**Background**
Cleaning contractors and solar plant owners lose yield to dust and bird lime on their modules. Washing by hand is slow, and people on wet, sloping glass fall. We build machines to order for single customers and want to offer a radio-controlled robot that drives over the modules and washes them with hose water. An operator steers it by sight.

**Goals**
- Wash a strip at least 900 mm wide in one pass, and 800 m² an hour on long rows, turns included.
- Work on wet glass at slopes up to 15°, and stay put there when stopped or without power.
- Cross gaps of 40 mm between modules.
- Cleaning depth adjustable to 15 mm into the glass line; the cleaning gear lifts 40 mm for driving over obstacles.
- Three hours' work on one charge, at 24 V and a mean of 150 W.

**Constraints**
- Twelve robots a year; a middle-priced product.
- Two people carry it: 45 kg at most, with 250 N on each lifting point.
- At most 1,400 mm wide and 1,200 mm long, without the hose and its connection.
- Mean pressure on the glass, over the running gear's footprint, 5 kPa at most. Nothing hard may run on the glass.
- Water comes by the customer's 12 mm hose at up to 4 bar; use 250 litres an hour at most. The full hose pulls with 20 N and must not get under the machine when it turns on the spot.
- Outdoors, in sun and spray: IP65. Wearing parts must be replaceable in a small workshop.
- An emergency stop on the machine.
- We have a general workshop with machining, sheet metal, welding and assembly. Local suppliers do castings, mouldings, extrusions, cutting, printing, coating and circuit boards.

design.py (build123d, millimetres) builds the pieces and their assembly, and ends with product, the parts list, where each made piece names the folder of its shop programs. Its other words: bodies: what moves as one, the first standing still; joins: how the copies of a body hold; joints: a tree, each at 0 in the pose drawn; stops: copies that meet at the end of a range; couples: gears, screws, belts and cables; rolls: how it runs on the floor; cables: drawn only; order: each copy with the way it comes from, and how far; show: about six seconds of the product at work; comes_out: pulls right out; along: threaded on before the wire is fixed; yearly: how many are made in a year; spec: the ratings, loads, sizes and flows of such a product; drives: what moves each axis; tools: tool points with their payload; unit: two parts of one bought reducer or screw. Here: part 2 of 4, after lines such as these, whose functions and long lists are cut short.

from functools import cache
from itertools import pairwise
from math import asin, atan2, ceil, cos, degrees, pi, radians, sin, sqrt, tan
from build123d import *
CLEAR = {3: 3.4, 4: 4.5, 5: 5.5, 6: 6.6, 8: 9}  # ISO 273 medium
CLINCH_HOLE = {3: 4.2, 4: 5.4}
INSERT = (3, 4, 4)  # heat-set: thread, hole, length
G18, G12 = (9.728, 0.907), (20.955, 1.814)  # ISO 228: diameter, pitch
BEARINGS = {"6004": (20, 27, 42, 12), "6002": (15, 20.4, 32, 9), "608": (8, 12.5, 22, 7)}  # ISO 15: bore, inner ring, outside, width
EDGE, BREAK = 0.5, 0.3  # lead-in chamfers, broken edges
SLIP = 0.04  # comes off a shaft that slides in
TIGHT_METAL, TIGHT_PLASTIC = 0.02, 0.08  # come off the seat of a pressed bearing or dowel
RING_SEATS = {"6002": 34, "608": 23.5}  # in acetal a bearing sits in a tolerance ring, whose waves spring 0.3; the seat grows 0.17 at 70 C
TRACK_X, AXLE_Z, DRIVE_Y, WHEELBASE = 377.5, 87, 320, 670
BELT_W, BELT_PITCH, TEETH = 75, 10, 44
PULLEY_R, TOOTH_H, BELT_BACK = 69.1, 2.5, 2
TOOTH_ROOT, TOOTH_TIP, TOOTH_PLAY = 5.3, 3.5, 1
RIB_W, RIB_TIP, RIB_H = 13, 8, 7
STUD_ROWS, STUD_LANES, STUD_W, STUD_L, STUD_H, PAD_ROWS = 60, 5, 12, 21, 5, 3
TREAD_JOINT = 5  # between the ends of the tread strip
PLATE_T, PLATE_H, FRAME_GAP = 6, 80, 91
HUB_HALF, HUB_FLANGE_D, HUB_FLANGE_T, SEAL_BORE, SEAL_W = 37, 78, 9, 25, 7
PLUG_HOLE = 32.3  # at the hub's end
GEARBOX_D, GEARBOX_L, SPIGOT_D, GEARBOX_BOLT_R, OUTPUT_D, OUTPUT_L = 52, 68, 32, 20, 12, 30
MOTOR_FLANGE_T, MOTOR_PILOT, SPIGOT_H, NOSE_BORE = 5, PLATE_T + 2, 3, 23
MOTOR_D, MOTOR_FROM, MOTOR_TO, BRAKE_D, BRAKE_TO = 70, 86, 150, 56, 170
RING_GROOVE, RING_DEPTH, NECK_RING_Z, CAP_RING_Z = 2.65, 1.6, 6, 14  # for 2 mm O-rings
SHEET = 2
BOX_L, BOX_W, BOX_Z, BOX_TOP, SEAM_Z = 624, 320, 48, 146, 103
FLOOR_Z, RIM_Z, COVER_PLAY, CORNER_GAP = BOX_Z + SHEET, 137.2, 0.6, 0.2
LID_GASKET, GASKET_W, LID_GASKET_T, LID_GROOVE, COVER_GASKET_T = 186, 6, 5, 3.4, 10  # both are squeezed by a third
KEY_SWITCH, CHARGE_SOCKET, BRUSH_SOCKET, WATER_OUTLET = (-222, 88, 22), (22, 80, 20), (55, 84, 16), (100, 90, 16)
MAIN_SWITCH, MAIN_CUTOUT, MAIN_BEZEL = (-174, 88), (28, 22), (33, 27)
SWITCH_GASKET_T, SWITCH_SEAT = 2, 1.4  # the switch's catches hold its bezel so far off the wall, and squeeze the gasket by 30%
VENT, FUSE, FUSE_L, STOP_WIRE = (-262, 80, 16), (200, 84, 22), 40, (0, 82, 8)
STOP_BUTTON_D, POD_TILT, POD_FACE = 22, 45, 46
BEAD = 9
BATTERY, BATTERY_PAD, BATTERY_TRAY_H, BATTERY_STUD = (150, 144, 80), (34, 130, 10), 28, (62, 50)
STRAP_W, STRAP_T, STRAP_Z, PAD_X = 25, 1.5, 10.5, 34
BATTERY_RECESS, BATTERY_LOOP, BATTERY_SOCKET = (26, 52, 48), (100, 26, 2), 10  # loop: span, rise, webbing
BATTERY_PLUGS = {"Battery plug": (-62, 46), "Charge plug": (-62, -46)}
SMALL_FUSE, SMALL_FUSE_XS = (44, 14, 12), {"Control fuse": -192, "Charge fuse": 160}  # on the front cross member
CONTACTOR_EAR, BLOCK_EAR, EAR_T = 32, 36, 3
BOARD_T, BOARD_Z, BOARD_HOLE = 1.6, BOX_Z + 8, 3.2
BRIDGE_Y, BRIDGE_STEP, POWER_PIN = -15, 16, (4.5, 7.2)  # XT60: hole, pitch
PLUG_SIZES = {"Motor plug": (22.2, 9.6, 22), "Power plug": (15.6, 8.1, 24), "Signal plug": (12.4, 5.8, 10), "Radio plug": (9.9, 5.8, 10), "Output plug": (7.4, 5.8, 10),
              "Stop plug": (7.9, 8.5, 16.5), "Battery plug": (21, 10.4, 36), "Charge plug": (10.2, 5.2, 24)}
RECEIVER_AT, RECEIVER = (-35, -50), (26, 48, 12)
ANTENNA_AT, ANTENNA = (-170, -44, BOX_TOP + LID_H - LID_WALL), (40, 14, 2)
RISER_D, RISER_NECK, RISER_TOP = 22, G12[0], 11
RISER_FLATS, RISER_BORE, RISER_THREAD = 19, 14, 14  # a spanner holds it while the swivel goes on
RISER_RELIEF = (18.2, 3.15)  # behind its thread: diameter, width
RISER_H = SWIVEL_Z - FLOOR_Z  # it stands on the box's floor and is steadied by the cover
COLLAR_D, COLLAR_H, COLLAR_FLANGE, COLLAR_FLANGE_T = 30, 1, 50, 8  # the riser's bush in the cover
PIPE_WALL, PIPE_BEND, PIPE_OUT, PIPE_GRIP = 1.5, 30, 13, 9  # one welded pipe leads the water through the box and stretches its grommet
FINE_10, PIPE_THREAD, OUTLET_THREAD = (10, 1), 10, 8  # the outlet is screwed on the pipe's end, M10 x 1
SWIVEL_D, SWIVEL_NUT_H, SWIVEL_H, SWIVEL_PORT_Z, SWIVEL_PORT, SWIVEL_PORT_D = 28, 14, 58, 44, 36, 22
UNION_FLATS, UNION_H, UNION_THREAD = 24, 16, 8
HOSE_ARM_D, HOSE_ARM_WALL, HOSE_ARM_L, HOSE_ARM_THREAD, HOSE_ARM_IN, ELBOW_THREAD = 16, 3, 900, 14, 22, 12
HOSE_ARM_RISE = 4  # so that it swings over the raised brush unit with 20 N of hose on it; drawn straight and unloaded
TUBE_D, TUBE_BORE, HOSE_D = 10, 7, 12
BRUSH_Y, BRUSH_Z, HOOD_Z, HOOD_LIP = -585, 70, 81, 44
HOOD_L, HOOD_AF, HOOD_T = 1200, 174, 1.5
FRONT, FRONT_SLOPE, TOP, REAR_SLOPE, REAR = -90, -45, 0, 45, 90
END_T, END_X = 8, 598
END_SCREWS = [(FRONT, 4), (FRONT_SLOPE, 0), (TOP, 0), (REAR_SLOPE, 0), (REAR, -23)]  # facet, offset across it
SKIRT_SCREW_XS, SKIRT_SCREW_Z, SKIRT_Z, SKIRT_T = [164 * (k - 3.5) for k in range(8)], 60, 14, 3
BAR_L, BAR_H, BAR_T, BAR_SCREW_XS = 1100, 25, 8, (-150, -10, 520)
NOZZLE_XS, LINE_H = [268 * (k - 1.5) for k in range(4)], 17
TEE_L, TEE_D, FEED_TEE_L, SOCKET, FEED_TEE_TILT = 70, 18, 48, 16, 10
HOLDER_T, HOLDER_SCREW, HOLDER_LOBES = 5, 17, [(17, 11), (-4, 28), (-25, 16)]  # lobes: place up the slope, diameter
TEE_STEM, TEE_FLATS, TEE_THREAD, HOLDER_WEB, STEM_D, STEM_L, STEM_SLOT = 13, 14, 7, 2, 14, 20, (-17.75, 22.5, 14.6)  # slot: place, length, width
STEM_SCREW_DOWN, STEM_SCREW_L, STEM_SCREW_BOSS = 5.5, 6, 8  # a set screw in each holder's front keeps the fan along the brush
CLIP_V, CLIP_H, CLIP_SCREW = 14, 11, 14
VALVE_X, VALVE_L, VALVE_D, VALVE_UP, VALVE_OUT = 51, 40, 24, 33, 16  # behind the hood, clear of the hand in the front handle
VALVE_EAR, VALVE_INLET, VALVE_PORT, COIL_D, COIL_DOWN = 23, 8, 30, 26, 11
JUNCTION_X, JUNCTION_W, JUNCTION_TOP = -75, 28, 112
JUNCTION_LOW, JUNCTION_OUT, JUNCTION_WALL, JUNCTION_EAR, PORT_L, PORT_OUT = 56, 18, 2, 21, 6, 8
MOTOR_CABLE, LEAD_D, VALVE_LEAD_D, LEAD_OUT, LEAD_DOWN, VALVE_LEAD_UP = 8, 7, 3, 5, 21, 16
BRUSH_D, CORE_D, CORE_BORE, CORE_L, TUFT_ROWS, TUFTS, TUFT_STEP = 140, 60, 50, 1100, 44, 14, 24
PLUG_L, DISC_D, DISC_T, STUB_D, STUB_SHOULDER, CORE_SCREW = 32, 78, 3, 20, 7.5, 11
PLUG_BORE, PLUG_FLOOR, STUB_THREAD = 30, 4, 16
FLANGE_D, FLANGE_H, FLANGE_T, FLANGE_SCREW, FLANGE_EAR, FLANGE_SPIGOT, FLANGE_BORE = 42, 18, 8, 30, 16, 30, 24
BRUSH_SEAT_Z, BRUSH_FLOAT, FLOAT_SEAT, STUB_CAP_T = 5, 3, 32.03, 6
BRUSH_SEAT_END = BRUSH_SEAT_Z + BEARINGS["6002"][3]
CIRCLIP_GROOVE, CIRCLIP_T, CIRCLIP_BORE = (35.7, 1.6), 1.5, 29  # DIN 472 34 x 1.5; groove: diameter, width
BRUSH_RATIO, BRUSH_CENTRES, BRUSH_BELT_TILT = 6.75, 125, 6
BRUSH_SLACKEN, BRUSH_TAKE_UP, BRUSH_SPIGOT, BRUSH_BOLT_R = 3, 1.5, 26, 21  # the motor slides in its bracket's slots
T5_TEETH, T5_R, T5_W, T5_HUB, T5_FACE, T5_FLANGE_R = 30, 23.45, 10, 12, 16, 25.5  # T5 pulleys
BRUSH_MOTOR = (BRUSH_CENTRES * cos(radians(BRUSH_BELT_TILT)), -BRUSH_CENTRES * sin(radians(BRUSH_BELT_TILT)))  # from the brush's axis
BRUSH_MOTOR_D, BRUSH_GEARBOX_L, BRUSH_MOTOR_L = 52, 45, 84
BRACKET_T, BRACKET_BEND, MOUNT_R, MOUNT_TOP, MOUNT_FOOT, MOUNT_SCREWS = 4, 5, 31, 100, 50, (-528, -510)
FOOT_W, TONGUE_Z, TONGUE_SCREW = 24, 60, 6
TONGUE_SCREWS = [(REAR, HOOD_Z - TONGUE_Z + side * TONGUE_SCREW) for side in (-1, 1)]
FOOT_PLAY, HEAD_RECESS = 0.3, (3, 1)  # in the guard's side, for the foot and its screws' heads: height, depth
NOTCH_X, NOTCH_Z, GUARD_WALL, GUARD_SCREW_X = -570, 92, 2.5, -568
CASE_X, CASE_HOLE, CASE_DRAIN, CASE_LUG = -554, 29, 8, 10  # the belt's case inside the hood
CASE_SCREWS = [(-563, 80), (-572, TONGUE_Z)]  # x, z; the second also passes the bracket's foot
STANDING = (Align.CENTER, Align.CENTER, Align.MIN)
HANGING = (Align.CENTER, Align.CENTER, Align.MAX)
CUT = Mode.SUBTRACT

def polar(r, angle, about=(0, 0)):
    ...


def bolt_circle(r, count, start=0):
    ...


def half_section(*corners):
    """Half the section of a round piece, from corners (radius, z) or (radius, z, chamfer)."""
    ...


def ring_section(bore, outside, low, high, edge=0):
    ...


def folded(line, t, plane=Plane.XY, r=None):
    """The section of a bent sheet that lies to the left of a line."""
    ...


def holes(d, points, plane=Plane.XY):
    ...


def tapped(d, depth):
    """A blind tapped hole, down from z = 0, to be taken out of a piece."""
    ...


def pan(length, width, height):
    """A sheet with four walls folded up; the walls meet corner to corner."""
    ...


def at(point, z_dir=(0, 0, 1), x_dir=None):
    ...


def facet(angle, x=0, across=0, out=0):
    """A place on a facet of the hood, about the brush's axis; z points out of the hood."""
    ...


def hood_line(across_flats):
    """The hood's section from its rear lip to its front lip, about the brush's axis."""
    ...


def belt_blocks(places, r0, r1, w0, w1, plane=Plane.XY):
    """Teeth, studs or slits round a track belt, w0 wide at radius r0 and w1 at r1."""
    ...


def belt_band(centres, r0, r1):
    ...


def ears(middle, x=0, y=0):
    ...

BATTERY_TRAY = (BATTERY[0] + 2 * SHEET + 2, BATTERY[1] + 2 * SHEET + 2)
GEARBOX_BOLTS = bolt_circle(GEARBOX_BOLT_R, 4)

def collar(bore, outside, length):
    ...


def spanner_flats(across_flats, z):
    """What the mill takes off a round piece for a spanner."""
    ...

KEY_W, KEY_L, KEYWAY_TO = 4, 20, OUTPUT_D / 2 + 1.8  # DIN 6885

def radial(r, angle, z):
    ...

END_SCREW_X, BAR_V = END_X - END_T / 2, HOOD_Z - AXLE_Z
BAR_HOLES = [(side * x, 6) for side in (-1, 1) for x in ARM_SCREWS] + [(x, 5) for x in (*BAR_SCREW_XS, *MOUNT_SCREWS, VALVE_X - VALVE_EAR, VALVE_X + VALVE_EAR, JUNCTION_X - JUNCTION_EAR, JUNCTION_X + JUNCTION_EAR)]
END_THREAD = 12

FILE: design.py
def end_plate_holes():
    """The hood screws' places on the end plate's edge; the plate's x is the robot's y."""
    return [at((0, 0, 0), (1, 0, 0)).inverse() * facet(angle, END_T / 2, v, -HOOD_T) for angle, v in END_SCREWS + TONGUE_SCREWS]


@cache
def make_end_plate():
    with BuildPart() as part:
        with BuildSketch() as outline:
            Polygon(*hood_line(HOOD_AF - 2 * HOOD_T), align=None)
            fillet(outline.vertices(), 4)
            add([holes(FLANGE_SPIGOT + 0.2, [(0, 0)]), holes(5, ears((0, 0), x=FLANGE_SCREW))], mode=CUT)
        extrude(amount=END_T)
        with Locations(*end_plate_holes()):
            add(tapped(4, END_THREAD), mode=CUT)
    return part.part


@cache
def make_hood_bar():
    with BuildPart() as part:
        Box(BAR_L, BAR_H, BAR_T, align=HANGING)
        for x, d in BAR_HOLES:
            with Locations((x, 0)):
                Hole(d / 2)
    return part.part


STUB_L = END_X + BRUSH_SEAT_END - CORE_L / 2
STUB_KEY = (6, 20, STUB_SHOULDER + 14, 3.5)  # DIN 6885: width, length, middle, depth


@cache
def make_brush_hub():  # plug, splash disc and stub shaft in one
    bore, _, _, width = BEARINGS["6002"]
    plug, stub, end = (CORE_BORE - 0.1) / 2, (STUB_D - SLIP) / 2, STUB_L - 0.1
    with BuildPart() as part:
        revolve(half_section(
            (0, -PLUG_FLOOR), (PLUG_BORE / 2, -PLUG_FLOOR), (PLUG_BORE / 2, -PLUG_L, EDGE), (plug, -PLUG_L, 1), (plug, 0), (DISC_D / 2, 0, EDGE), (DISC_D / 2, DISC_T, EDGE), (14, DISC_T), (14, STUB_SHOULDER, EDGE),
            (stub, STUB_SHOULDER), (stub, STUB_L - width, EDGE), (bore / 2, STUB_L - width), (bore / 2, end, EDGE), (0, end)), Axis.Z)
        with Locations((0, 0, end)):
            add(tapped(6, STUB_THREAD), mode=CUT)
        with BuildSketch(Plane.YZ.offset(STUB_D / 2 - STUB_KEY[3])):
            with Locations((0, STUB_KEY[2])):
                SlotOverall(STUB_KEY[1], STUB_KEY[0], rotation=90)
        extrude(amount=STUB_KEY[3], mode=CUT)
        extrude(holes(5, [(0, -CORE_SCREW)], Plane.XZ), CORE_BORE, both=True, mode=CUT)
    return part.part


def oval(middle, ear, reach):
    """A two-bolt flange: a circle with an ear to each side along x."""
    slope = degrees(atan2(sqrt(reach**2 - ((middle - ear) / 2) ** 2), (middle - ear) / 2))
    with BuildSketch() as flange:
        Polygon(polar(middle / 2, slope), (0, 0), polar(middle / 2, -slope), polar(ear / 2, -slope, (reach, 0)), polar(ear / 2, slope, (reach, 0)), align=None)
        add(holes(ear, [(reach, 0)]))
        mirror(about=Plane.YZ)
        Circle(middle / 2)
    return flange.sketch


FLANGE_PILOT = 3


def flange_housing(seat, floor):
    with BuildPart() as part:
        extrude(oval(FLANGE_D, FLANGE_EAR, FLANGE_SCREW), FLANGE_T)
        Cylinder(FLANGE_D / 2, FLANGE_H, align=STANDING)
        Cylinder(FLANGE_SPIGOT / 2, FLANGE_PILOT, align=HANGING)
        with Locations((0, 0, FLANGE_H)):
            CounterBoreHole(FLANGE_BORE / 2, seat / 2, FLANGE_H - floor)
        chamfer(part.edges().group_by(Axis.Z)[-1], EDGE)
        with GridLocations(2 * FLANGE_SCREW, 0, 2, 1):
            Hole(CLEAR[5] / 2)
    return part.part


LOCATING, FLOATING = (RING_SEATS["6002"] - TIGHT_PLASTIC, BRUSH_SEAT_Z), (FLOAT_SEAT, BRUSH_SEAT_Z - BRUSH_FLOAT)  # seat: diameter, floor


@cache
def make_brush_housing():
    with BuildPart() as part:
        add(flange_housing(*LOCATING))
        extrude(holes(CIRCLIP_GROOVE[0], [(0, 0)], Plane.XY.offset(BRUSH_SEAT_END)), CIRCLIP_GROOVE[1], mode=CUT)
    return part.part


@cache
def make_floating_housing():
    return flange_housing(*FLOATING)


@cache
def make_stub_cap():  # clamps a brush bearing's inner ring
    return collar(CLEAR[6], STUB_D, STUB_CAP_T)


BRUSH_BOLTS = bolt_circle(BRUSH_BOLT_R, 4, 45 - BRUSH_BELT_TILT)


def touch_angle(point, r, way):
    """Where a line from the point touches a circle about the origin, anticlockwise of the point (1) or clockwise (-1)."""
    point = Vector(point)
    return degrees(atan2(point.Y, point.X) + way * atan2(sqrt(point.length**2 - r * r), r))


def drive_outline(r, top, start):
    """Round the brush motor's axis and forward to the hood; x is the robot's y, about the brush's axis."""
    with BuildSketch() as outline:
        with BuildLine():
            touch = touch_angle(Vector(start, top) - Vector(BRUSH_MOTOR), r, -1)
            low, high = polar(r, -90, BRUSH_MOTOR), polar(r, touch, BRUSH_MOTOR)
            Polyline(high, (start, top), (start, low[1]), low)
            ThreePointArc(low, polar(r, 0, BRUSH_MOTOR), high)
        make_face()
    return outline.sketch


@cache
def make_motor_bracket():  # the motor's face lies on z = 0
    wall, top, low = HOOD_AF / 2, MOUNT_TOP - BRUSH_Z, TONGUE_Z - FOOT_W / 2 - BRUSH_Z
    start = wall + BRACKET_BEND + 1.5 * BRACKET_T
    with BuildPart() as part:
        extrude(drive_outline(MOUNT_R, top, start), -BRACKET_T)
        with Locations((wall, low - BRACKET_T, 0)):  # closes the guard below the feet
            Box(start - wall, low - BRACKET_T - BRUSH_MOTOR[1] + MOUNT_R, BRACKET_T, align=(Align.MIN, Align.MAX, Align.MAX))
        extrude(folded([(wall, MOUNT_FOOT), (wall, -BRACKET_T), (start, -BRACKET_T)], BRACKET_T, Plane.XZ.offset(-top), BRACKET_BEND), FOOT_W)
        extrude(folded([(start, 0), (wall, 0), (wall, (CORE_L - HOOD_L) / 2)], BRACKET_T, Plane.XZ.offset(-low - FOOT_W), BRACKET_BEND), FOOT_W)
        with BuildSketch():
            with Locations(polar((BRUSH_TAKE_UP - BRUSH_SLACKEN) / 2, -BRUSH_BELT_TILT, BRUSH_MOTOR)):
                SlotCenterToCenter(BRUSH_SLACKEN + BRUSH_TAKE_UP, BRUSH_SPIGOT + 0.3, -BRUSH_BELT_TILT)
                with Locations(*BRUSH_BOLTS):
                    SlotCenterToCenter(BRUSH_SLACKEN + BRUSH_TAKE_UP, CLEAR[5], -BRUSH_BELT_TILT)
        extrude(amount=-BRACKET_T, mode=CUT)
        extrude(holes(CLEAR[5], [(AXLE_Z - BRUSH_Z, x + CORE_L / 2) for x in MOUNT_SCREWS], Plane.YZ.offset(wall)), BRACKET_T, mode=CUT)
        outer_screws = [CASE_SCREWS[1], *ears((-END_SCREW_X, TONGUE_Z), y=TONGUE_SCREW)]
        extrude(holes(CLEAR[4], [(z - BRUSH_Z, x + CORE_L / 2) for x, z in outer_screws], Plane.YZ.offset(wall)), BRACKET_T, mode=CUT)
    return part.part


@cache
def make_belt_case():  # keeps spray and grit off the belt inside the hood
    """Its outer side, on z = 0, is flush with the hood's end; the end plate closes it above the hood's lip."""
    wall, depth, top, low = HOOD_AF / 2 - HOOD_T, HOOD_L / 2 + CASE_X, MOUNT_R - 5, BRUSH_MOTOR[1] - MOUNT_R
    with BuildSketch() as outline:
        with BuildLine():
            high, under = (polar(MOUNT_R, touch_angle((wall, z), MOUNT_R, way)) for z, way in ((top, 1), (low, -1)))
            Polyline(under, (wall, low), (wall, top), high)
            ThreePointArc(high, (-MOUNT_R, 0), under)
        make_face()
    with BuildPart() as part:
        extrude(outline.sketch, depth)
        extrude(Plane.XY.offset(GUARD_WALL) * offset(outline.sketch, -GUARD_WALL, mode=Mode.PRIVATE), depth - 2 * GUARD_WALL, mode=CUT)
        with Locations((0, HOOD_LIP - BRUSH_Z - 0.3, 0)):
            Box(HOOD_AF, HOOD_AF, HOOD_L / 2 - END_X + END_T + 0.3, align=(Align.CENTER, Align.MIN, Align.MIN), mode=CUT)
        with Locations((wall, low + GUARD_WALL + 1, GUARD_WALL)):  # way for the belt
            Box(2 * GUARD_WALL, top - low - 2 * GUARD_WALL - 2, HOOD_L / 2 + NOTCH_X - GUARD_WALL, align=(Align.MAX, Align.MIN, Align.MIN), mode=CUT)
        with Locations((wall, TONGUE_Z - BRUSH_Z, HOOD_L / 2 + NOTCH_X)):
            Box(GUARD_WALL, FOOT_W, CASE_LUG, align=(Align.MAX, Align.CENTER, Align.MAX))
        extrude(holes(CASE_HOLE, [(0, 0)], Plane.XY.offset(depth)), -GUARD_WALL, mode=CUT)
        extrude(holes(CLEAR[4], [(z - BRUSH_Z, HOOD_L / 2 + x) for x, z in CASE_SCREWS], Plane.YZ.offset(wall)), -GUARD_WALL, mode=CUT)
        extrude(holes(CASE_DRAIN, [(0, (HOOD_L - CORE_L) / 2 - STUB_SHOULDER - T5_SCREW_Z)], Plane.XZ), MOUNT_R + 2, mode=CUT)  # also the way to the pulley's set screw
    return part.part


@cache
def make_belt_guard():
    """Its outer side, on z = 0, is flush with the hood's end."""
    wall, depth, top, screw = HOOD_AF / 2, (HOOD_L - CORE_L) / 2 - BRACKET_T - 0.5, NOTCH_Z - BRUSH_Z + GUARD_WALL, HOOD_Z - END_SCREWS[-1][1] - BRUSH_Z
    with BuildPart() as part:
        extrude(drive_outline(MOUNT_R, top, wall), depth)
        extrude(Plane.XY.offset(GUARD_WALL) * drive_outline(MOUNT_R - GUARD_WALL, top - GUARD_WALL, wall), depth, mode=CUT)
        with Locations((wall, top - 1, 0)):
            Box(3, screw + 7 - top + 1, depth, align=Align.MIN)
        extrude(holes(CLEAR[4], [(screw, HOOD_L / 2 + x) for x in (-END_SCREW_X, GUARD_SCREW_X)], Plane.YZ.offset(wall)), 3, mode=CUT)
        with Locations((wall, TONGUE_Z - BRUSH_Z, GUARD_WALL)):  # room for the bracket's foot
            for high, deep in ((FOOT_PLAY, GUARD_WALL), HEAD_RECESS):
                Box(BRACKET_T + high, FOOT_W + 2 * FOOT_PLAY, deep, align=(Align.MIN, Align.CENTER, Align.MAX), mode=CUT)
    return part.part


JUNCTION_PORTS = {"lead": (1, LEAD_DOWN, MOTOR_CABLE), "motor": (-1, LEAD_DOWN, LEAD_D), "valve": (1, -VALVE_LEAD_UP, VALVE_LEAD_D)}  # side, place below the screws, cable


def junction_port(use):
    """From the junction's middle out through one of its ports."""
    side, down, _ = JUNCTION_PORTS[use]
    return at((0, down, PORT_OUT), (side, 0, 0))


def junction_outline(inset=0):
    with BuildSketch() as outline:
        with Locations((0, AXLE_Z - (JUNCTION_TOP + JUNCTION_LOW) / 2)):
            RectangleRounded(JUNCTION_W - 2 * inset, JUNCTION_TOP - JUNCTION_LOW - 2 * inset, 2 * JUNCTION_WALL - inset)
    return outline.sketch


@cache
def make_lead_junction():
    """Its open side, on z = 0, lies on the hood; y points down. Each cable has a port of its own."""
    with BuildPart() as part:
        extrude(junction_outline(), JUNCTION_OUT)
        fillet(part.edges().group_by(Axis.Z)[-1], JUNCTION_WALL)
        extrude(foot(JUNCTION_EAR, 14, thread=5), EAR_T)
        for use, (_, _, d) in JUNCTION_PORTS.items():
            with Locations(junction_port(use)):
                Cylinder(d / 2 + 1.8, JUNCTION_W / 2 + PORT_L, align=STANDING)
                Cylinder((d + 0.3) / 2, JUNCTION_W / 2 + PORT_L, align=STANDING, mode=CUT)
        extrude(junction_outline(JUNCTION_WALL), JUNCTION_OUT - JUNCTION_WALL, mode=CUT)
    return part.part


@cache
def make_potting():  # round the ten crimped splices and the three jackets
    with BuildPart() as part:
        extrude(junction_outline(JUNCTION_WALL), JUNCTION_OUT - JUNCTION_WALL)
        for use, (_, _, d) in JUNCTION_PORTS.items():
            with Locations(junction_port(use)):
                Cylinder(d / 2, JUNCTION_W, align=STANDING, mode=CUT)
    return part.part


# ---------------------------------------------------------------- water
TEE_SEAT = Pos(0, 0, LINE_H) * Rot(FRONT_SLOPE, 0, 0) * Pos(0, 0, -TEE_STEM)  # on the hood's front slope; its z is upright
STEM_SCREW = TEE_SEAT * radial(STEM_D / 2 + STEM_SCREW_L, -90, -STEM_SCREW_DOWN)


@cache
def make_nozzle_holder():
    """A saddle that holds a tee upright on the slope: its web is clamped between the tee and the nozzle's stem. No water touches it."""
    with BuildPart() as part:
        with BuildSketch():
            for (v0, d0), (v1, d1) in pairwise(HOLDER_LOBES):
                lean = degrees(asin((d1 - d0) / 2 / (v0 - v1)))
                Polygon(*[polar(d / 2, angle, (0, v)) for v, d, angle in ((v1, d1, lean), (v0, d0, lean), (v0, d0, 180 - lean), (v1, d1, 180 - lean))], align=None)
            add([holes(d, [(0, v)]) for v, d in HOLDER_LOBES])
            add(holes(CLEAR[4], [(0, HOLDER_SCREW)]), mode=CUT)
        extrude(amount=HOLDER_T)
        with Locations(STEM_SCREW):
            Cylinder(STEM_SCREW_BOSS / 2, STEM_SCREW_L, align=HANGING)
        with Locations(TEE_SEAT):
            Cylinder(STEM_D / 2 + 2.5, STEM_L, align=HANGING)
            Cylinder(TEE_FLATS / 2 + 2.5, TEE_STEM, align=STANDING, mode=CUT)
            Cylinder((G18[0] + 0.5) / 2, HOLDER_WEB, align=HANGING, mode=CUT)
        with Locations(TEE_SEAT * Pos(0, 0, -HOLDER_WEB)):
            Cylinder(STEM_D / 2 + 0.3, STEM_L, align=HANGING, mode=CUT)
        with Locations(STEM_SCREW):
            Hole(INSERT[1] / 2, STEM_SCREW_L + 1)
        split(bisect_by=Plane.XY)
    return part.part


@cache
def make_tube_clip():
    with BuildPart() as part:
        with BuildSketch():
            SlotCenterToCenter(2 * CLIP_SCREW, 12)
            add(holes(CLEAR[4], ears((0, 0), x=CLIP_SCREW)), mode=CUT)
        extrude(amount=3)
        with BuildSketch(Plane.XZ):
            Rectangle(TUBE_D + 6, CLIP_H, align=(Align.CENTER, Align.MIN))
            with Locations((0, CLIP_H)):
                Circle(TUBE_D / 2 + 3)
                Circle(TUBE_D / 2 + 0.4, mode=CUT)
        extrude(amount=6, both=True)
    return part.part


INNER_TUBE_L = NOZZLE_XS[2] - (TEE_L + FEED_TEE_L) / 2 + 2 * SOCKET
OUTER_TUBE_L = NOZZLE_XS[3] - NOZZLE_XS[2] - TEE_L + 2 * SOCKET


def tube(bore, outside, length):
    with BuildPart() as part:
        revolve(ring_section(bore, outside, 0, length), Axis.Z)
    return part.part


@cache
def make_inner_spray_tube():
    return tube(TUBE_BORE, TUBE_D, INNER_TUBE_L)


@cache
def make_outer_spray_tube():
    return tube(TUBE_BORE, TUBE_D, OUTER_TUBE_L)


@cache
def make_hose_arm():  # plain in the swivel's union, where it bends most; M16 x 1.5 for the hose elbow
    return tube(HOSE_ARM_D - 2 * HOSE_ARM_WALL, HOSE_ARM_D, HOSE_ARM_L)


PIPE_TURN, PIPE_Z = -45, WATER_OUTLET[1] - FLOOR_Z
PIPE_START, PIPE_CORNER = RISER_BORE / 2, WATER_OUTLET[0] / cos(radians(PIPE_TURN))
PIPE_END = Vector(WATER_OUTLET[0], -BOX_W / 2 - PIPE_OUT)
RISER_SEAT = BOX_TOP + COLLAR_H - FLOOR_Z
RISER_FLATS_Z = (RISER_SEAT + RISER_H) / 2


@cache
def make_riser():  # G1/2 for the swivel
    bore, top, (relief, width), floor = RISER_BORE / 2, RISER_H + RISER_TOP, RISER_RELIEF, PIPE_Z - TUBE_D / 2 - 1
    with BuildPart() as part:
        revolve(half_section(
            (0, 0), (RISER_D / 2, 0, EDGE), (RISER_D / 2, RISER_SEAT), (RISER_NECK / 2, RISER_SEAT + 2), (RISER_NECK / 2, RISER_H - width), (relief / 2, RISER_H - width), (relief / 2, RISER_H),
            (G12[0] / 2, RISER_H), (G12[0] / 2, top, 1.4), (bore, top), (bore, floor), (0, floor - bore * tan(radians(20)))), Axis.Z)
        add(spanner_flats(RISER_FLATS, RISER_FLATS_Z), mode=CUT)
        with Locations(at((0, 0, 0), (0, 0, -1))):
            add(tapped(8, RISER_THREAD), mode=CUT)
        with Locations(radial(0, PIPE_TURN, PIPE_Z)):
            Cylinder((TUBE_D + 0.1) / 2, RISER_D, align=STANDING, mode=CUT)
    return part.part


@cache
def make_water_pipe():  # from the riser out through the front wall
    with BuildPart() as part:
        with BuildLine() as path:
            FilletPolyline(polar(PIPE_START, PIPE_TURN), polar(PIPE_CORNER, PIPE_TURN), PIPE_END, radius=PIPE_BEND)
        with BuildSketch(Plane(radial(PIPE_START, PIPE_TURN, 0))):
            Circle(TUBE_D / 2)
            Circle(TUBE_D / 2 - PIPE_WALL, mode=CUT)
        sweep(path=path.line)
    return part.part


COLLAR_RING_Z = -COLLAR_FLANGE_T / 2


@cache
def make_riser_bush():  # its flange is bonded under the cover, on z = 0
    bore, groove, top = RISER_D / 2 + 0.1, RISER_D / 2 + RING_DEPTH, SHEET + COLLAR_H
    low, high = COLLAR_RING_Z - RING_GROOVE / 2, COLLAR_RING_Z + RING_GROOVE / 2
    with BuildPart() as part:
        revolve(half_section(
            (bore, -COLLAR_FLANGE_T, 1), (COLLAR_FLANGE / 2, -COLLAR_FLANGE_T, EDGE), (COLLAR_FLANGE / 2, 0, EDGE), (COLLAR_D / 2, 0), (COLLAR_D / 2, top, 1), (bore, top, EDGE),
            (bore, high), (groove, high), (groove, low), (bore, low)), Axis.Z)
    return part.part


# ---------------------------------------------------------------- bought: belts, brush, drives
@cache
def make_track_belt():
    with BuildPart() as part:
        with BuildSketch():
            add(belt_band(WHEELBASE, PULLEY_R, PULLEY_R + BELT_BACK))
            add(belt_blocks(range(0, 2 * WHEELBASE + TEETH * BELT_PITCH, BELT_PITCH), PULLEY_R - TOOTH_H, PULLEY_R + 0.5, TOOTH_TIP, TOOTH_ROOT + 0.3))
        extrude(amount=BELT_W / 2, both=True)
        extrude(belt_band(WHEELBASE, PULLEY_R - RIB_H, PULLEY_R + 1), RIB_TIP / 2, both=True)
    return part.part


@cache
def make_track_tread():
    step, floor = (2 * WHEELBASE + TEETH * BELT_PITCH) / STUD_ROWS, AXLE_Z - STUD_H
    lane = (BELT_W - STUD_W) / (STUD_LANES - 1)
    with BuildPart() as part:
        with BuildSketch():
            add(belt_band(WHEELBASE, PULLEY_R + BELT_BACK, floor))
            add(belt_blocks([step * k for k in range(0, STUD_ROWS, PAD_ROWS)], floor - 6, floor + 1, 2.5, 2.5), mode=CUT)
        extrude(amount=BELT_W / 2, both=True)
        for k in range(STUD_LANES):
            places = [step * (row + 0.5 * (1 - k % 2)) for row in range(STUD_ROWS) if k % 2 == 0 or row % PAD_ROWS]
            extrude(belt_blocks(places, floor - 2, AXLE_Z, STUD_L, STUD_L - 2, Plane.XY.offset(k * lane - BELT_W / 2)), STUD_W)
        extrude(belt_blocks([-step], PULLEY_R, AXLE_Z + 2, TREAD_JOINT, TREAD_JOINT), BELT_W, both=True, mode=CUT)
    return part.part


@cache
def make_brush_roller():
    with BuildPart() as part:
        revolve(ring_section(CORE_BORE, CORE_D, -CORE_L / 2, CORE_L / 2), Axis.Z)
        with BuildSketch(Plane.XZ):
            Polygon((CORE_D / 2 - 1, -5), (BRUSH_D / 2, -TUFT_STEP / 2 + 0.5), (BRUSH_D / 2, TUFT_STEP / 2 - 0.5), (CORE_D / 2 - 1, 5), align=None)
        tuft = revolve(axis=Axis.Z, revolution_arc=0.8 * 360 / TUFTS, mode=Mode.PRIVATE)
        with Locations(*[Pos(0, 0, (row - (TUFT_ROWS - 1) / 2) * TUFT_STEP) * Rot(0, 0, (k + row % 2 / 2 + 0.05) * 360 / TUFTS) for row in range(TUFT_ROWS) for k in range(TUFTS)]):
            add(tuft)
        extrude(holes(CLEAR[5], ears((0, 0), y=CORE_L / 2 - CORE_SCREW), Plane.XZ), CORE_D / 2, both=True, mode=CUT)
    return part.part


@cache
def make_skirt():
    """A strip brush. z = 0 lies on the hood's inside, y = 0 is the line of screws."""
    length, lip, tips = 2 * (END_X - END_T) - 4, HOOD_LIP - SKIRT_SCREW_Z, SKIRT_Z - SKIRT_SCREW_Z
    with BuildPart() as part:
        with BuildSketch():
            with Locations((0, tips)):
                Rectangle(length, 9 - tips, align=(Align.CENTER, Align.MIN))
                with GridLocations(8, 0, int(length / 8) - 1, 1):
                    Rectangle(0.8, lip - tips, align=(Align.CENTER, Align.MIN), mode=CUT)
            add(holes(CLEAR[4], [(x, 0) for x in SKIRT_SCREW_XS]), mode=CUT)
        extrude(amount=-SKIRT_T)
    return part.part


def revolved(*corners):
    with BuildPart() as part:
        revolve(half_section(*corners), Axis.Z)
    return part.part


KEY_Z, KEY_FLOOR = -OUTPUT_L + 2 + KEY_L / 2, OUTPUT_D / 2 - 2.5
OUTPUT_KEY = at((KEY_FLOOR, 0, KEY_Z), (1, 0, 0), (0, 0, 1))


def gearbox(length, flare, spigot, bolts):
    """A 52 mm planetary gearbox's case behind its face at z = 0."""
    shaft = OUTPUT_D / 2 + 0.1
    with BuildPart() as part:
        revolve(half_section((shaft, -SPIGOT_H), (spigot / 2, -SPIGOT_H, EDGE), (spigot / 2, 0), (GEARBOX_D / 2, 0, 1), *flare, (4.1, length), (4.1, length - 6), (20.5, length - 6), (20.5, 15.9), (shaft, 15.9)), Axis.Z)
        extrude(holes(5, bolts), 12, mode=CUT)
    return part.part


def output_shaft(back):
    r = (OUTPUT_D - SLIP / 2) / 2
    with BuildPart() as part:
        revolve(half_section((0, -OUTPUT_L), (r, -OUTPUT_L, EDGE), (r, 16), (20, 16), (20, back), (0, back)), Axis.Z)
        with Locations(OUTPUT_KEY):
            add(make_key(KEY_W, KEY_L), mode=CUT)
    return part.part


def rotor(nose, start, end, tail, d):
    return revolved((0, nose), (4, nose), (4, start), (d / 2, start), (d / 2, end), (4, end), (4, tail), (0, tail))


@cache
def make_track_gearbox():
    return gearbox(MOTOR_FROM, [(GEARBOX_D / 2, GEARBOX_L), (MOTOR_D / 2, MOTOR_FROM)], SPIGOT_D, GEARBOX_BOLTS)


@cache
def make_track_output_shaft():
    return output_shaft(GEARBOX_L)


@cache
def make_track_motor():
    return revolved((4.1, MOTOR_FROM), (MOTOR_D / 2, MOTOR_FROM), (MOTOR_D / 2, MOTOR_TO, 2), (4.1, MOTOR_TO), (4.1, MOTOR_TO - 8), (18.5, MOTOR_TO - 8), (18.5, MOTOR_FROM + 6), (4.1, MOTOR_FROM + 6))


@cache
def make_track_rotor():
    return rotor(GEARBOX_L + 0.5, MOTOR_FROM + 6.1, MOTOR_TO - 8.1, BRAKE_TO - 2, 36)


@cache
def make_track_brake():
    return revolved((4.1, MOTOR_TO), (BRAKE_D / 2, MOTOR_TO), (BRAKE_D / 2, BRAKE_TO, 1), (4.1, BRAKE_TO))

@cache
def make_brush_gearbox():
    return gearbox(BRUSH_GEARBOX_L, [(GEARBOX_D / 2, BRUSH_GEARBOX_L)], BRUSH_SPIGOT, BRUSH_BOLTS)


@cache
def make_brush_output_shaft():
    return output_shaft(BRUSH_GEARBOX_L - 10)


@cache
def make_brush_motor():
    start, end = BRUSH_GEARBOX_L, BRUSH_GEARBOX_L + BRUSH_MOTOR_L
    return revolved((4.1, start), (BRUSH_MOTOR_D / 2, start), (BRUSH_MOTOR_D / 2, end, 3), (0, end), (0, end - 6), (4.1, end - 6), (4.1, end - 14), (14.5, end - 14), (14.5, start + 6), (4.1, start + 6))


@cache
def make_brush_rotor():
    start, end = BRUSH_GEARBOX_L, BRUSH_GEARBOX_L + BRUSH_MOTOR_L
    return rotor(start - 9.5, start + 6.1, end - 14.1, end - 7, 28)


T5_HUB_R, T5_SMALL_HUB_R, T5_SCREW_Z, STUB_KEYWAY_TO = 18, 13, T5_HUB / 2 + 2, STUB_D / 2 + 2.8


def t5_pulley(bore, key, keyway_to, hub_r, flanged):
    with BuildPart() as part:
        with BuildSketch(Plane.XY.offset(T5_HUB)):
            Circle(T5_R)
            with PolarLocations(T5_R, T5_TEETH):
                Polygon((-1.3, -1), (0.3, -1.7), (0.3, 1.7), (-1.3, 1), align=None, mode=CUT)
        extrude(amount=T5_FACE)
        Cylinder(hub_r, T5_HUB, align=STANDING)
        if flanged:
            with Locations((0, 0, T5_HUB), (0, 0, T5_HUB + T5_FACE - 2)):
                Cylinder(T5_FLANGE_R, 2, align=STANDING)
        Hole(bore / 2)
        Box(keyway_to, key, T5_HUB + T5_FACE, align=(Align.MIN, Align.CENTER, Align.MIN), mode=CUT)
        extrude(holes(4, [(0, T5_SCREW_Z)], Plane.YZ), hub_r, mode=CUT)
    return part.part


@cache
def make_brush_pulley():  # without flanges, so that the slackened belt slides on from the end
    return t5_pulley(STUB_D, STUB_KEY[0], STUB_KEYWAY_TO, T5_HUB_R, flanged=False)


@cache
def make_motor_pulley():
    return t5_pulley(OUTPUT_D, KEY_W, KEYWAY_TO, T5_SMALL_HUB_R, flanged=True)


@cache
def make_brush_belt():
    with BuildPart() as part:
        extrude(belt_band(BRUSH_CENTRES, T5_R, T5_R + 1.2), T5_W / 2, both=True)
    return part.part


# ---------------------------------------------------------------- bought: water
def push_fit(length, d=TEE_D, start=0, plane=Plane.XY):
    """One leg of a push-fit fitting along the plane's z, with its collar and release ring."""
    with BuildPart() as leg:
        revolve(half_section((0, start), (d / 2 - 2, start), (d / 2 - 2, length - 17), (d / 2, length - 15), (d / 2, length - 3, 1), (d / 2 - 2, length - 3), (d / 2 - 2, length), (0, length)), Axis.Z)
    return plane * leg.part


def waterway(length, plane=Plane.XY, start=0):
    socket = (TUBE_D - TIGHT_PLASTIC) / 2
    return plane * revolved((0, start), (TUBE_BORE / 2, start), (TUBE_BORE / 2, length - SOCKET), (socket, length - SOCKET), (socket, length), (0, length))


RIGHT, LEFT, BACK = (Plane(at((0, 0, 0), way)) for way in ((1, 0, 0), (-1, 0, 0), (0, 1, 0)))


@cache
def make_nozzle_tee():
    with BuildPart() as part:
        add([push_fit(TEE_L / 2, plane=way) for way in (LEFT, RIGHT)])
        revolve(half_section((0, TEE_D / 2), (6.5, TEE_D / 2, 1), (6.5, -TEE_STEM), (G18[0] / 2, -TEE_STEM), (G18[0] / 2, -TEE_STEM - TEE_THREAD), (0, -TEE_STEM - TEE_THREAD)), Axis.Z)
        extrude(hexagon(TEE_FLATS, Plane.XY.offset(-TEE_STEM)), 4)
        add([waterway(TEE_L / 2, way) for way in (LEFT, RIGHT)], mode=CUT)
        Cylinder(2.5, TEE_STEM + TEE_THREAD, align=HANGING, mode=CUT)
    return part.part


@cache
def make_nozzle_stem():
    return tube(G18[0], STEM_D, STEM_L)


@cache
def make_feed_tee():
    with BuildPart() as part:
        add([push_fit(FEED_TEE_L / 2, plane=way) for way in (LEFT, RIGHT)])
        add(push_fit(FEED_TEE_L / 2 + 2, TEE_D - 1, plane=BACK))
        add([waterway(FEED_TEE_L / 2, way) for way in (LEFT, RIGHT)], mode=CUT)
        extrude(holes(TUBE_BORE - 1, [(0, 0)], BACK), FEED_TEE_L, mode=CUT)
        extrude(holes(TUBE_D, [(0, 0)], BACK.offset(FEED_TEE_L / 2 + 2)), -SOCKET, mode=CUT)
    return part.part


@cache
def make_end_plug():
    return revolved((0, -SOCKET), (TUBE_D / 2, -SOCKET, EDGE), (TUBE_D / 2, 0), (6.5, 0), (6.5, 3, EDGE), (0, 3))


@cache
def make_nozzle():
    with BuildPart() as part:
        with BuildSketch():
            RegularPolygon(6.5, 6, major_radius=False)
        extrude(amount=4)
        revolve(half_section((0, -TEE_THREAD), (G18[0] / 2, -TEE_THREAD), (G18[0] / 2, 0), (4.5, 0), (4.5, 7, 1.5), (0, 7)), Axis.Z)
        revolve(half_section((0, -TEE_THREAD), (2.5, -TEE_THREAD), (2.5, 3), (0.6, 5), (0.6, 7), (0, 7)), Axis.Z, mode=CUT)
        with Locations((0, 0, 7)):
            Box(12, 1.4, 1.5, align=HANGING, mode=CUT)
    return part.part


VALVE_IN, VALVE_OFF = Plane.XY.shift_origin((VALVE_INLET, -VALVE_UP, 0)).offset(VALVE_OUT), Plane(at((0, -VALVE_UP, VALVE_OUT), (-1, 0, 0)))


@cache
def make_valve():
    """Its foot lies on z = 0; the coil hangs under the body, toward +y."""
    with BuildPart() as part:
        extrude(foot(VALVE_EAR, 20, thread=5), EAR_T)
        Box(VALVE_D - 4, VALVE_UP, VALVE_OUT / 2, align=(Align.CENTER, Align.MAX, Align.MIN))
        add(VALVE_OFF * revolved((0, -VALVE_L / 2), (VALVE_D / 2, -VALVE_L / 2, 2), (VALVE_D / 2, VALVE_L / 2, 2), (0, VALVE_L / 2)))
        add(Plane(at((0, 0, VALVE_OUT), (0, 1, 0))) * revolved((0, -VALVE_UP), (8, -VALVE_UP), (8, 13 - VALVE_UP), (COIL_D / 2, 13 - VALVE_UP, 1), (COIL_D / 2, COIL_DOWN, 2), (0, COIL_DOWN)))
        add(push_fit(VALVE_PORT, TEE_D - 2, plane=VALVE_IN))
        add([waterway(VALVE_L / 2, VALVE_OFF, -VALVE_INLET - 4), waterway(VALVE_PORT, VALVE_IN)], mode=CUT)
    return part.part


SPINDLE_R, SWIVEL_BORE = 9, 9
ARM_PORT = Pos(0, 0, SWIVEL_PORT_Z) * Rot(0, 90 - HOSE_ARM_RISE, 0)


@cache
def make_swivel_spindle():  # it runs through the head, which has a ball race and a seal above and below its port
    with BuildPart() as part:
        extrude(hexagon(25), SWIVEL_NUT_H)
        Cylinder(SPINDLE_R, SWIVEL_H - 3, align=STANDING)
        Cylinder(G12[0] / 2, RISER_TOP, align=STANDING, mode=CUT)
        Cylinder(SWIVEL_BORE / 2, SWIVEL_PORT_Z + SWIVEL_BORE / 2 + 1, align=STANDING, mode=CUT)
        extrude(holes(SWIVEL_BORE - 1, [(0, SWIVEL_PORT_Z)], Plane.YZ), SPINDLE_R + 1, both=True, mode=CUT)
    return part.part


@cache
def make_swivel_head():
    low, r, waist, gallery = SWIVEL_NUT_H + 0.1, SWIVEL_D / 2, SWIVEL_D / 2 - 1.5, SPINDLE_R + 3
    with BuildPart() as part:
        revolve(half_section((0, low), (r, low, 1), (r, low + 8), (waist, low + 10), (waist, low + 15), (r, low + 17), (r, SWIVEL_H, 1.5), (0, SWIVEL_H)), Axis.Z)
        with Locations(ARM_PORT):
            Cylinder(SWIVEL_PORT_D / 2, SWIVEL_PORT, align=STANDING)
        with Locations(ARM_PORT * Pos(0, 0, SWIVEL_PORT)):
            Cylinder((HOSE_ARM_D + SLIP) / 2, HOSE_ARM_IN, align=HANGING, mode=CUT)
            Cylinder(SWIVEL_BORE / 2, SWIVEL_PORT, align=HANGING, mode=CUT)
        Cylinder(SPINDLE_R + 0.05, SWIVEL_H - 2.9, align=STANDING, mode=CUT)
        with Locations((0, 0, SWIVEL_PORT_Z)):
            Cylinder(gallery, SWIVEL_BORE + 2, mode=CUT)
    return part.part


@cache
def make_union_nut():  # with its cutting ring, which bites on the arm
    with BuildPart() as part:
        extrude(hexagon(UNION_FLATS), UNION_H)
        Cylinder(SWIVEL_PORT_D / 2, UNION_THREAD, align=STANDING, mode=CUT)
        Hole((HOSE_ARM_D - TIGHT_PLASTIC) / 2)
    return part.part


ELBOW_LEG, HOSE_ELBOW_RISE, ELBOW_D = 30, 20, 15
HOSE_BORE, HOSE_GRIP, FITTING_FLATS = 9, 14, 17


@cache
def make_hose_elbow():
    """Its thread opens toward -z at z = 0. The hose leaves along x; the cap nut clamps it over the barb of the spigot."""
    leg, root, spigot = Plane(at((0, 0, HOSE_ELBOW_RISE), (1, 0, 0))), ELBOW_LEG - HOSE_GRIP, HOSE_BORE / 2
    with BuildPart() as part:
        revolve(ring_section(0, HOSE_ARM_D + 5, 0, ELBOW_THREAD + 1.5, 1), Axis.Z)
        revolve(ring_section(0, ELBOW_D, ELBOW_THREAD, HOSE_ELBOW_RISE + ELBOW_D / 2 + 1, 1), Axis.Z)
        extrude(holes(ELBOW_D - 3, [(0, 0)], leg), root)
        extrude(hexagon(FITTING_FLATS, leg.offset(root - 2)), HOSE_GRIP + 2)
        Cylinder(HOSE_ARM_D / 2, ELBOW_THREAD, align=STANDING, mode=CUT)
        Cylinder(spigot, HOSE_ELBOW_RISE + spigot, align=STANDING, mode=CUT)
        extrude(holes(TUBE_BORE, [(0, 0)], leg), ELBOW_LEG, mode=CUT)
        add(leg * revolved((spigot, root), (HOSE_D / 2, root), (HOSE_D / 2, ELBOW_LEG - 2), (HOSE_D / 2 + 1.5, ELBOW_LEG), (spigot - 0.3, ELBOW_LEG), (spigot + 0.6, ELBOW_LEG - 6), (spigot, ELBOW_LEG - 6)), mode=CUT)
    return part.part


OUTLET_L = OUTLET_THREAD + 2 + SOCKET


@cache
def make_water_outlet():
    """Its thread opens toward -z at z = 0."""
    with BuildPart() as part:
        extrude(hexagon(FITTING_FLATS), OUTLET_THREAD + 1)
        add(push_fit(OUTLET_L, TEE_D - 1))
        Cylinder(TUBE_D / 2, OUTLET_THREAD, align=STANDING, mode=CUT)
        add(waterway(OUTLET_L), mode=CUT)
    return part.part


# ---------------------------------------------------------------- bought: electrics
def foot(ear, width, turn=0, thread=4):
    with BuildSketch() as plate:
        RectangleRounded(2 * ear + 12, width, 4, rotation=turn)
        add(holes(CLEAR[thread], bolt_circle(ear, 2, turn)), mode=CUT)
    return plate.sketch


POST_H, BATTERY_PLUG_Z = 6, BATTERY[2] - BATTERY_RECESS[2] - BATTERY_SOCKET


@cache
def make_battery():
    span, rise, webbing = BATTERY_LOOP
    with BuildPart() as part:
        Box(*BATTERY, align=STANDING)
        fillet(part.edges().filter_by(Axis.Z), 5)
        with Locations(*[(-BATTERY[0] / 2, side * BATTERY[1] / 2, BATTERY[2]) for side in (-1, 1)]):  # recesses for the plugs
            Box(*[2 * size for size in BATTERY_RECESS], mode=CUT)
        for kind, spot in BATTERY_PLUGS.items():
            with Locations((*spot, BATTERY_PLUG_Z)):
                Box(PLUG_SIZES[kind][1], PLUG_SIZES[kind][0], BATTERY_SOCKET, align=STANDING, mode=CUT)
        with BuildSketch(Plane.XZ):  # lifting loop over its middle
            with Locations((0, BATTERY[2])):
                RectangleRounded(span, 2 * rise, rise - 1)
                RectangleRounded(span - 2 * webbing, 2 * (rise - webbing), rise - webbing - 1, mode=CUT)
        extrude(amount=STRAP_W / 2, both=True)
    return part.part


@cache
def make_battery_strap():
    low, high = STRAP_Z, SHEET + BATTERY_PAD[2] + BATTERY[2] + STRAP_T
    with BuildPart() as part:
        with BuildSketch(Plane.YZ):
            with Locations((0, (low + high) / 2)):
                RectangleRounded(BATTERY_TRAY[1] + 2 * STRAP_T, high - low, STRAP_T)
                Rectangle(BATTERY_TRAY[1], high - low - 2 * STRAP_T, mode=CUT)
        extrude(amount=STRAP_W / 2, both=True)
    return part.part


def floor_unit(ear, size, posts):
    """A block on two studs, with terminal posts on top."""
    with BuildPart() as part:
        extrude(foot(ear, min(size[0], 24), 90), EAR_T)
        with BuildSketch():
            RectangleRounded(*size[:2], 4)
        extrude(amount=size[2])
        extrude(holes(8, posts, Plane.XY.offset(size[2])), POST_H)
    return part.part


CONTACTOR_SIZE, CONTACTOR_POSTS = (44, 44, 34), {"in": (12, -12), "out": (12, 12), "coil": (-13, 0)}
BUS_SIZE, FUSE_STEP = (34, 54, 16), 13
BUS_POSTS = {"plus": (9, -17), "minus": (9, 17), "controller": (9, 0), **{way: (-8, FUSE_STEP * (k - 1.5)) for k, way in enumerate(("precharge", "brush", "right", "left"))}}


@cache
def make_contactor():
    return floor_unit(CONTACTOR_EAR, CONTACTOR_SIZE, list(CONTACTOR_POSTS.values()))


@cache
def make_small_fuse():
    with BuildPart() as part:
        Box(*SMALL_FUSE, align=STANDING)
        fillet(part.edges().filter_by(Axis.Z), 2)
    return part.part


@cache
def make_distribution_block():
    return floor_unit(BLOCK_EAR, BUS_SIZE, list(BUS_POSTS.values()))


@cache
def make_receiver():
    with BuildPart() as part:
        Box(*RECEIVER, align=STANDING)
        fillet(part.edges().filter_by(Axis.Z), 3)
    return part.part


@cache
def make_antenna():  # stuck under the plastic lid
    with BuildPart() as part:
        Box(*ANTENNA, align=HANGING)
    return part.part


@cache
def make_board_plug(kind):  # socket and keyed plug, mated
    length, width, height = PLUG_SIZES[kind]
    with BuildPart() as part:
        Box(length, width, height * 0.6, align=STANDING)
        Box(length - 1.6, width - 1.6, height, align=STANDING)
        with Locations((0, width / 2, height * 0.45)):
            Box(3, 2, height * 0.45, align=STANDING)
    return part.part


@cache
def make_thermal_pad():
    with BuildPart() as part:
        Box(3 * BRIDGE_STEP - 4, 14, BOARD_Z - FLOOR_Z + 0.5, align=STANDING)
    return part.part


@cache
def make_grommet(bore, hole):  # seals round what passes the wall; its outer lip lies on z = 0
    r, lip = (hole + 0.3) / 2, hole / 2 + 0.9
    return revolved((bore / 2, -SHEET - 2), (lip, -SHEET - 2), (lip, -SHEET), (r, -SHEET), (r, 0), (lip + 2, 0), (lip + 2, 2, 1), (bore / 2, 2))


@cache
def make_corner_seal():  # fills a corner of the tray and its relief
    with BuildPart() as part:
        Box(4 * BEAD, 4 * BEAD, RIM_Z - BOX_Z, align=(Align.MAX, Align.MAX, Align.MIN))
        fillet(part.edges().group_by(Axis.Z)[0], 2 * SHEET - 0.1)
        with BuildSketch():
            Polygon((0, -SHEET), (-SHEET, 0), (-BEAD, 0), (-BEAD, -SHEET), (-SHEET, -BEAD), (0, -BEAD), align=None)
        extrude(amount=RIM_Z, mode=Mode.INTERSECT)
        with Locations((-SHEET - 1, -SHEET - 1, BOX_TOP - SHEET - COVER_GASKET_T - BOX_Z)):  # wiped thin under the gasket
            Box(BEAD, BEAD, BEAD, align=(Align.MAX, Align.MAX, Align.MIN), mode=CUT)
        with Locations((-BOX_L / 2, -BOX_W / 2)):
            add(pan(BOX_L, BOX_W, RIM_Z - BOX_Z), mode=CUT)
    return part.part.solids().sort_by(SortBy.VOLUME)[-1]


BARREL_L = 24


def panel_part(thread, *head, bore=0, barrel=BARREL_L):
    """A part that goes through a wall from outside, with its head on z = 0."""
    return revolved((bore / 2, -barrel), (thread / 2, -barrel, 0.5), (thread / 2, 0), *head, (bore / 2, head[-1][1]))


@cache
def make_key_switch():
    with BuildPart() as part:
        add(panel_part(KEY_SWITCH[2], (13, 0), (13, 6, 1.5)))
        with Locations((0, 0, 6)):
            Box(5, 24, 10, align=STANDING)
        fillet(part.edges().group_by(Axis.Z)[-1], 2)
    return part.part


@cache
def make_main_switch():
    behind = -SWITCH_SEAT - SHEET
    with BuildPart() as part:
        Box(*MAIN_BEZEL, 3, align=STANDING)
        Box(*MAIN_CUTOUT, BARREL_L, align=HANGING)
        with BuildSketch(Plane.XZ):
            Polygon((-12, 3), (12, 3), (12, 8), (0, 5), (-12, 4), align=None)
        extrude(amount=9, both=True)
        with BuildSketch(Plane.XZ):  # the catches behind the wall
            Polygon((0, behind), (MAIN_CUTOUT[0] / 2 + 0.7, behind), (MAIN_CUTOUT[0] / 2, behind - 7), (0, behind - 7), align=None)
            mirror(about=Plane.YZ)
        extrude(amount=5, both=True)
    return part.part


@cache
def make_stop_button():
    return panel_part(STOP_BUTTON_D, (14.5, 0), (14.5, 8, 1), (10, 8), (10, 16), (18, 16), (18, 26, 4))


@cache
def make_fuse_holder():
    return panel_part(FUSE[2], (13, 0), (13, 3), (10, 3), (10, 12, 1.5), barrel=FUSE_L)


@cache
def make_charge_socket():
    return panel_part(CHARGE_SOCKET[2], (13, 0), (13, 3), (11.5, 3), (11.5, 14, 1.5))


@cache
def make_motor_socket():
    return panel_part(BRUSH_SOCKET[2], (10.5, 0), (10.5, 3), (8, 3), (8, 12), barrel=16)


CABLE_PLUG_L = 32


@cache
def make_cable_plug():
    return revolved((0, 9), (8, 9), (8, 0), (10, 0), (10, 14, 1), (7.5, 14), (6, CABLE_PLUG_L), (0, CABLE_PLUG_L))


@cache
def make_vent():
    return panel_part(VENT[2], (11, 0), (11, 8, 2), barrel=10)


GLAND_H = 25


@cache
def make_gland():
    with BuildPart() as part:
        add(panel_part(16, (7.6, 0), (7.6, 5.5), (10.6, 5.5), (10.6, GLAND_H, 3), barrel=8))
        with BuildSketch():
            RegularPolygon(9.5, 6, major_radius=False)
        extrude(amount=3.5)
        Hole(MOTOR_CABLE / 2 + 0.25)
    return part.part


@cache
def make_lead_clip():
    with BuildPart() as part:
        with BuildSketch(Plane.YZ):
            with Locations((-6, 0)):
                Rectangle(LEAD_DOWN + 6, 1.2, align=Align.MIN)
            with Locations((LEAD_DOWN, LEAD_OUT)):
                Circle(LEAD_OUT)
                Circle(MOTOR_CABLE / 2, mode=CUT)
        extrude(amount=6, both=True)
        extrude(holes(CLEAR[5], [(0, 0)]), 1.2, mode=CUT)
    return part.part


# ---------------------------------------------------------------- bought: standard parts
HEADS = {  # diameter or across flats, height, key
    "ISO4762": {4: (7, 4, 3), 5: (8.5, 5, 4), 6: (10, 6, 5)},
    "ISO7380": {3: (5.7, 1.65, 2), 4: (7.6, 2.2, 2.5), 5: (9.5, 2.75, 3), 6: (10.5, 3.3, 4), 8: (14, 4.4, 5)},
    "ISO4017": {5: (8, 3.5, 0), 6: (10, 4, 0), 8: (13, 5.3, 0)},
}
NUTS = {4: (7, 3.2, 5), 6: (10, 5.2, 7), 8: (13, 6.8, 9.2)}  # ISO 10511: across flats, hexagon, overall
WASHERS = {5: (5.3, 10, 1), 6: (6.4, 12, 1.6), 8: (8.4, 16, 1.6)}  # ISO 7089
WIDE_WASHER = (6.4, 18, 1.6)  # ISO 7093 M6
LOCK_NUTS, LOCK_NUT_H = {16: 22, 20: 26, 22: 28}, 5  # thread: across flats


def hexagon(flats, plane=Plane.XY):
    with BuildSketch(plane) as section:
        RegularPolygon(flats / 2, 6, major_radius=False)
    return section.sketch


@cache
def make_screw(standard, d, length):
    across, height, key = HEADS[standard][d]
    with BuildPart() as part:
        revolve(half_section((0, -length), (d / 2, -length, 0.1 * d), (d / 2, 0), (0, 0)), Axis.Z)
        if standard == "ISO4017":
            extrude(hexagon(across), height)
            return part.part
        if standard == "ISO4762":
            revolve(half_section((0, 0), (across / 2, 0), (across / 2, height, 0.1 * d), (0, height)), Axis.Z)
        else:
            with BuildSketch(Plane.XZ):
                with BuildLine():
                    Polyline((0.66 * key, height), (0, height), (0, 0), (across / 2, 0), (across / 2, 0.15 * height))
                    RadiusArc((across / 2, 0.15 * height), (0.66 * key, height), -0.6 * across)
                make_face()
            revolve(axis=Axis.Z)
        extrude(hexagon(key, Plane.XY.offset(height)), -0.55 * height, mode=CUT)
    return part.part


@cache
def make_set_screw(d, length):
    with BuildPart() as part:
        revolve(half_section((0, -length), (d / 2, -length, 0.5), (d / 2, 0), (0, 0)), Axis.Z)
        extrude(hexagon(d / 2), -2.5, mode=CUT)
    return part.part


@cache
def make_carriage_bolt():
    with BuildPart() as part:
        revolve(half_section((0, -50), (4, -50, 0.6), (4, 0), (10, 0), (10, 0.8), (7.5, 3), (4, 4.2), (0, 4.5)), Axis.Z)
        Box(8, 8, 5, align=HANGING)
    return part.part


@cache
def make_nut(d):
    flats, height, overall = NUTS[d]
    with BuildPart() as part:
        extrude(hexagon(flats), height)
        revolve(half_section((0, height), (0.47 * flats, height), (0.4 * flats, overall), (0, overall)), Axis.Z)
        Hole(d / 2)
    return part.part


@cache
def make_lock_nut(d):
    with BuildPart() as part:
        extrude(hexagon(LOCK_NUTS[d]), LOCK_NUT_H)
        Hole(d / 2)
    return part.part


@cache
def make_jam_nut():  # ISO 4035 M6
    with BuildPart() as part:
        extrude(hexagon(10), 3)
        Hole(3)
    return part.part


@cache
def make_ring(bore, outside, height):
    return tube(bore, outside, height)


@cache
def make_clinch_nut(d):
    return revolved((d / 2, -0.9), (CLINCH_HOLE[d] / 2, -0.9), (CLINCH_HOLE[d] / 2, 0), (7.9 / 2, 0), (7.9 / 2, 2), (d / 2, 2))


@cache
def make_insert():
    d, hole, length = INSERT
    return revolved((d / 2, -length), (hole / 2, -length), (hole / 2, 0), (d / 2, 0))


@cache
def make_blind_nut():
    return revolved((2, -0.9), (CLINCH_HOLE[4] / 2, -0.9), (CLINCH_HOLE[4] / 2, 0), (7.9 / 2, 0), (7.9 / 2, 1.5), (2.6, 1.5), (2.6, 9.8), (0, 9.8), (0, 8), (2, 8))


@cache
def make_standoff():
    top = BOARD_Z - BOX_Z
    return revolved((0, 0), (CLINCH_HOLE[3] / 2, 0), (CLINCH_HOLE[3] / 2, top), (1.5, top), (1.5, top - 5), (0, top - 5))


@cache
def make_key(width, length):
    with BuildPart() as part:
        with BuildSketch():
            SlotOverall(length, width)
        extrude(amount=width)
    return part.part


@cache
def make_bearing(number, ring):
    bore, between, outside, width = BEARINGS[number]
    with BuildPart() as part:
        revolve(ring_section(*((bore, between) if ring == "inner" else (between + 0.5, outside)), 0, width, 0.3), Axis.Z)
    return part.part


@cache
def make_tolerance_ring(number):
    _, _, outside, width = BEARINGS[number]
    return tube(outside - TIGHT_METAL, RING_SEATS[number], width)


@cache
def make_circlip():
    eyes = [polar(CIRCLIP_BORE / 2, side * 20) for side in (-1, 1)]
    with BuildPart() as part:
        with BuildSketch():
            Circle(CIRCLIP_GROOVE[0] / 2)
            Circle(CIRCLIP_BORE / 2, mode=CUT)
            Rectangle(CIRCLIP_BORE, 9, align=(Align.MIN, Align.CENTER), mode=CUT)
            add(holes(4.5, eyes))
            add(holes(2.5, eyes), mode=CUT)
        extrude(amount=CIRCLIP_T)
    return part.part


@cache
def make_o_ring(bore):
    with BuildPart() as part:
        Torus(bore / 2 + 1, 1)
    return part.part


@cache
def make_shaft_seal():
    seat = BEARINGS["6004"][2] / 2
    return revolved((SEAL_BORE / 2, 0), (seat, 0, EDGE), (seat, SEAL_W), (SEAL_BORE / 2 + 1, SEAL_W), (SEAL_BORE / 2, SEAL_W - 2))


@cache
def make_hub_plug():
    hole = PLUG_HOLE / 2
    return revolved((0, 0), (hole - 1.5, 0), (hole - 1.5, -PLATE_T - 2.5), (hole - 0.5, -PLATE_T - 2.5), (hole + 0.5, -PLATE_T), (hole, -PLATE_T), (hole, 0), (hole + 2, 0), (hole + 2, 2, 1), (0, 2))


# ---------------------------------------------------------------- where each copy stands, and the order in which it goes on
# Screws in tapped holes and set screws take medium thread locker; those of cover and lids take grease. Pipe threads take PTFE tape.
# Where a bolt passes the tray's wall, it and the pieces that it clamps, the stop pod too, are bedded in a sealant that stays soft.
PLACES, BODIES, JOINS = {}, {"frame": []}, []
SIDES = {"left": -1, "right": 1}  # as seen from the front
UP, DOWN, FORWARD, REARWARD = (0, 0, 1), (0, 0, -1), (0, -1, 0), (0, 1, 0)
OVER = Rot(180, 0, 0)
KINDS = {"ISO4762": "Cap screw", "ISO7380": "Button screw", "ISO4017": "Hexagon bolt"}
SCREWS = {}


def put(piece, place, body="frame", join=None):
    PLACES.setdefault(piece, []).append(place)
    name = f"{piece}-{len(PLACES[piece])}"
    BODIES.setdefault(body, []).append(name)
    if join:
        JOINS.append([name, *join])
    return name


def latest(piece):
    return f"{piece}-{len(PLACES[piece])}"


def xyz(v):
    return [round(c, 3) for c in Vector(v)]


def axis_of(place):
    return Plane(place).z_dir


def step(names, way=None, travel=0):
    return {"put": [names] if isinstance(names, str) else names, **({"from": xyz(way), "travel": travel} if way else {})}


def fit(piece, places, travel, body="frame", join=None, way=None):
    """One step: copies of a piece come down their own z, or from the way given."""
    places = places if isinstance(places, list) else [places]
    return step([put(piece, place, body, join) for place in places], way or axis_of(places[0]), travel)
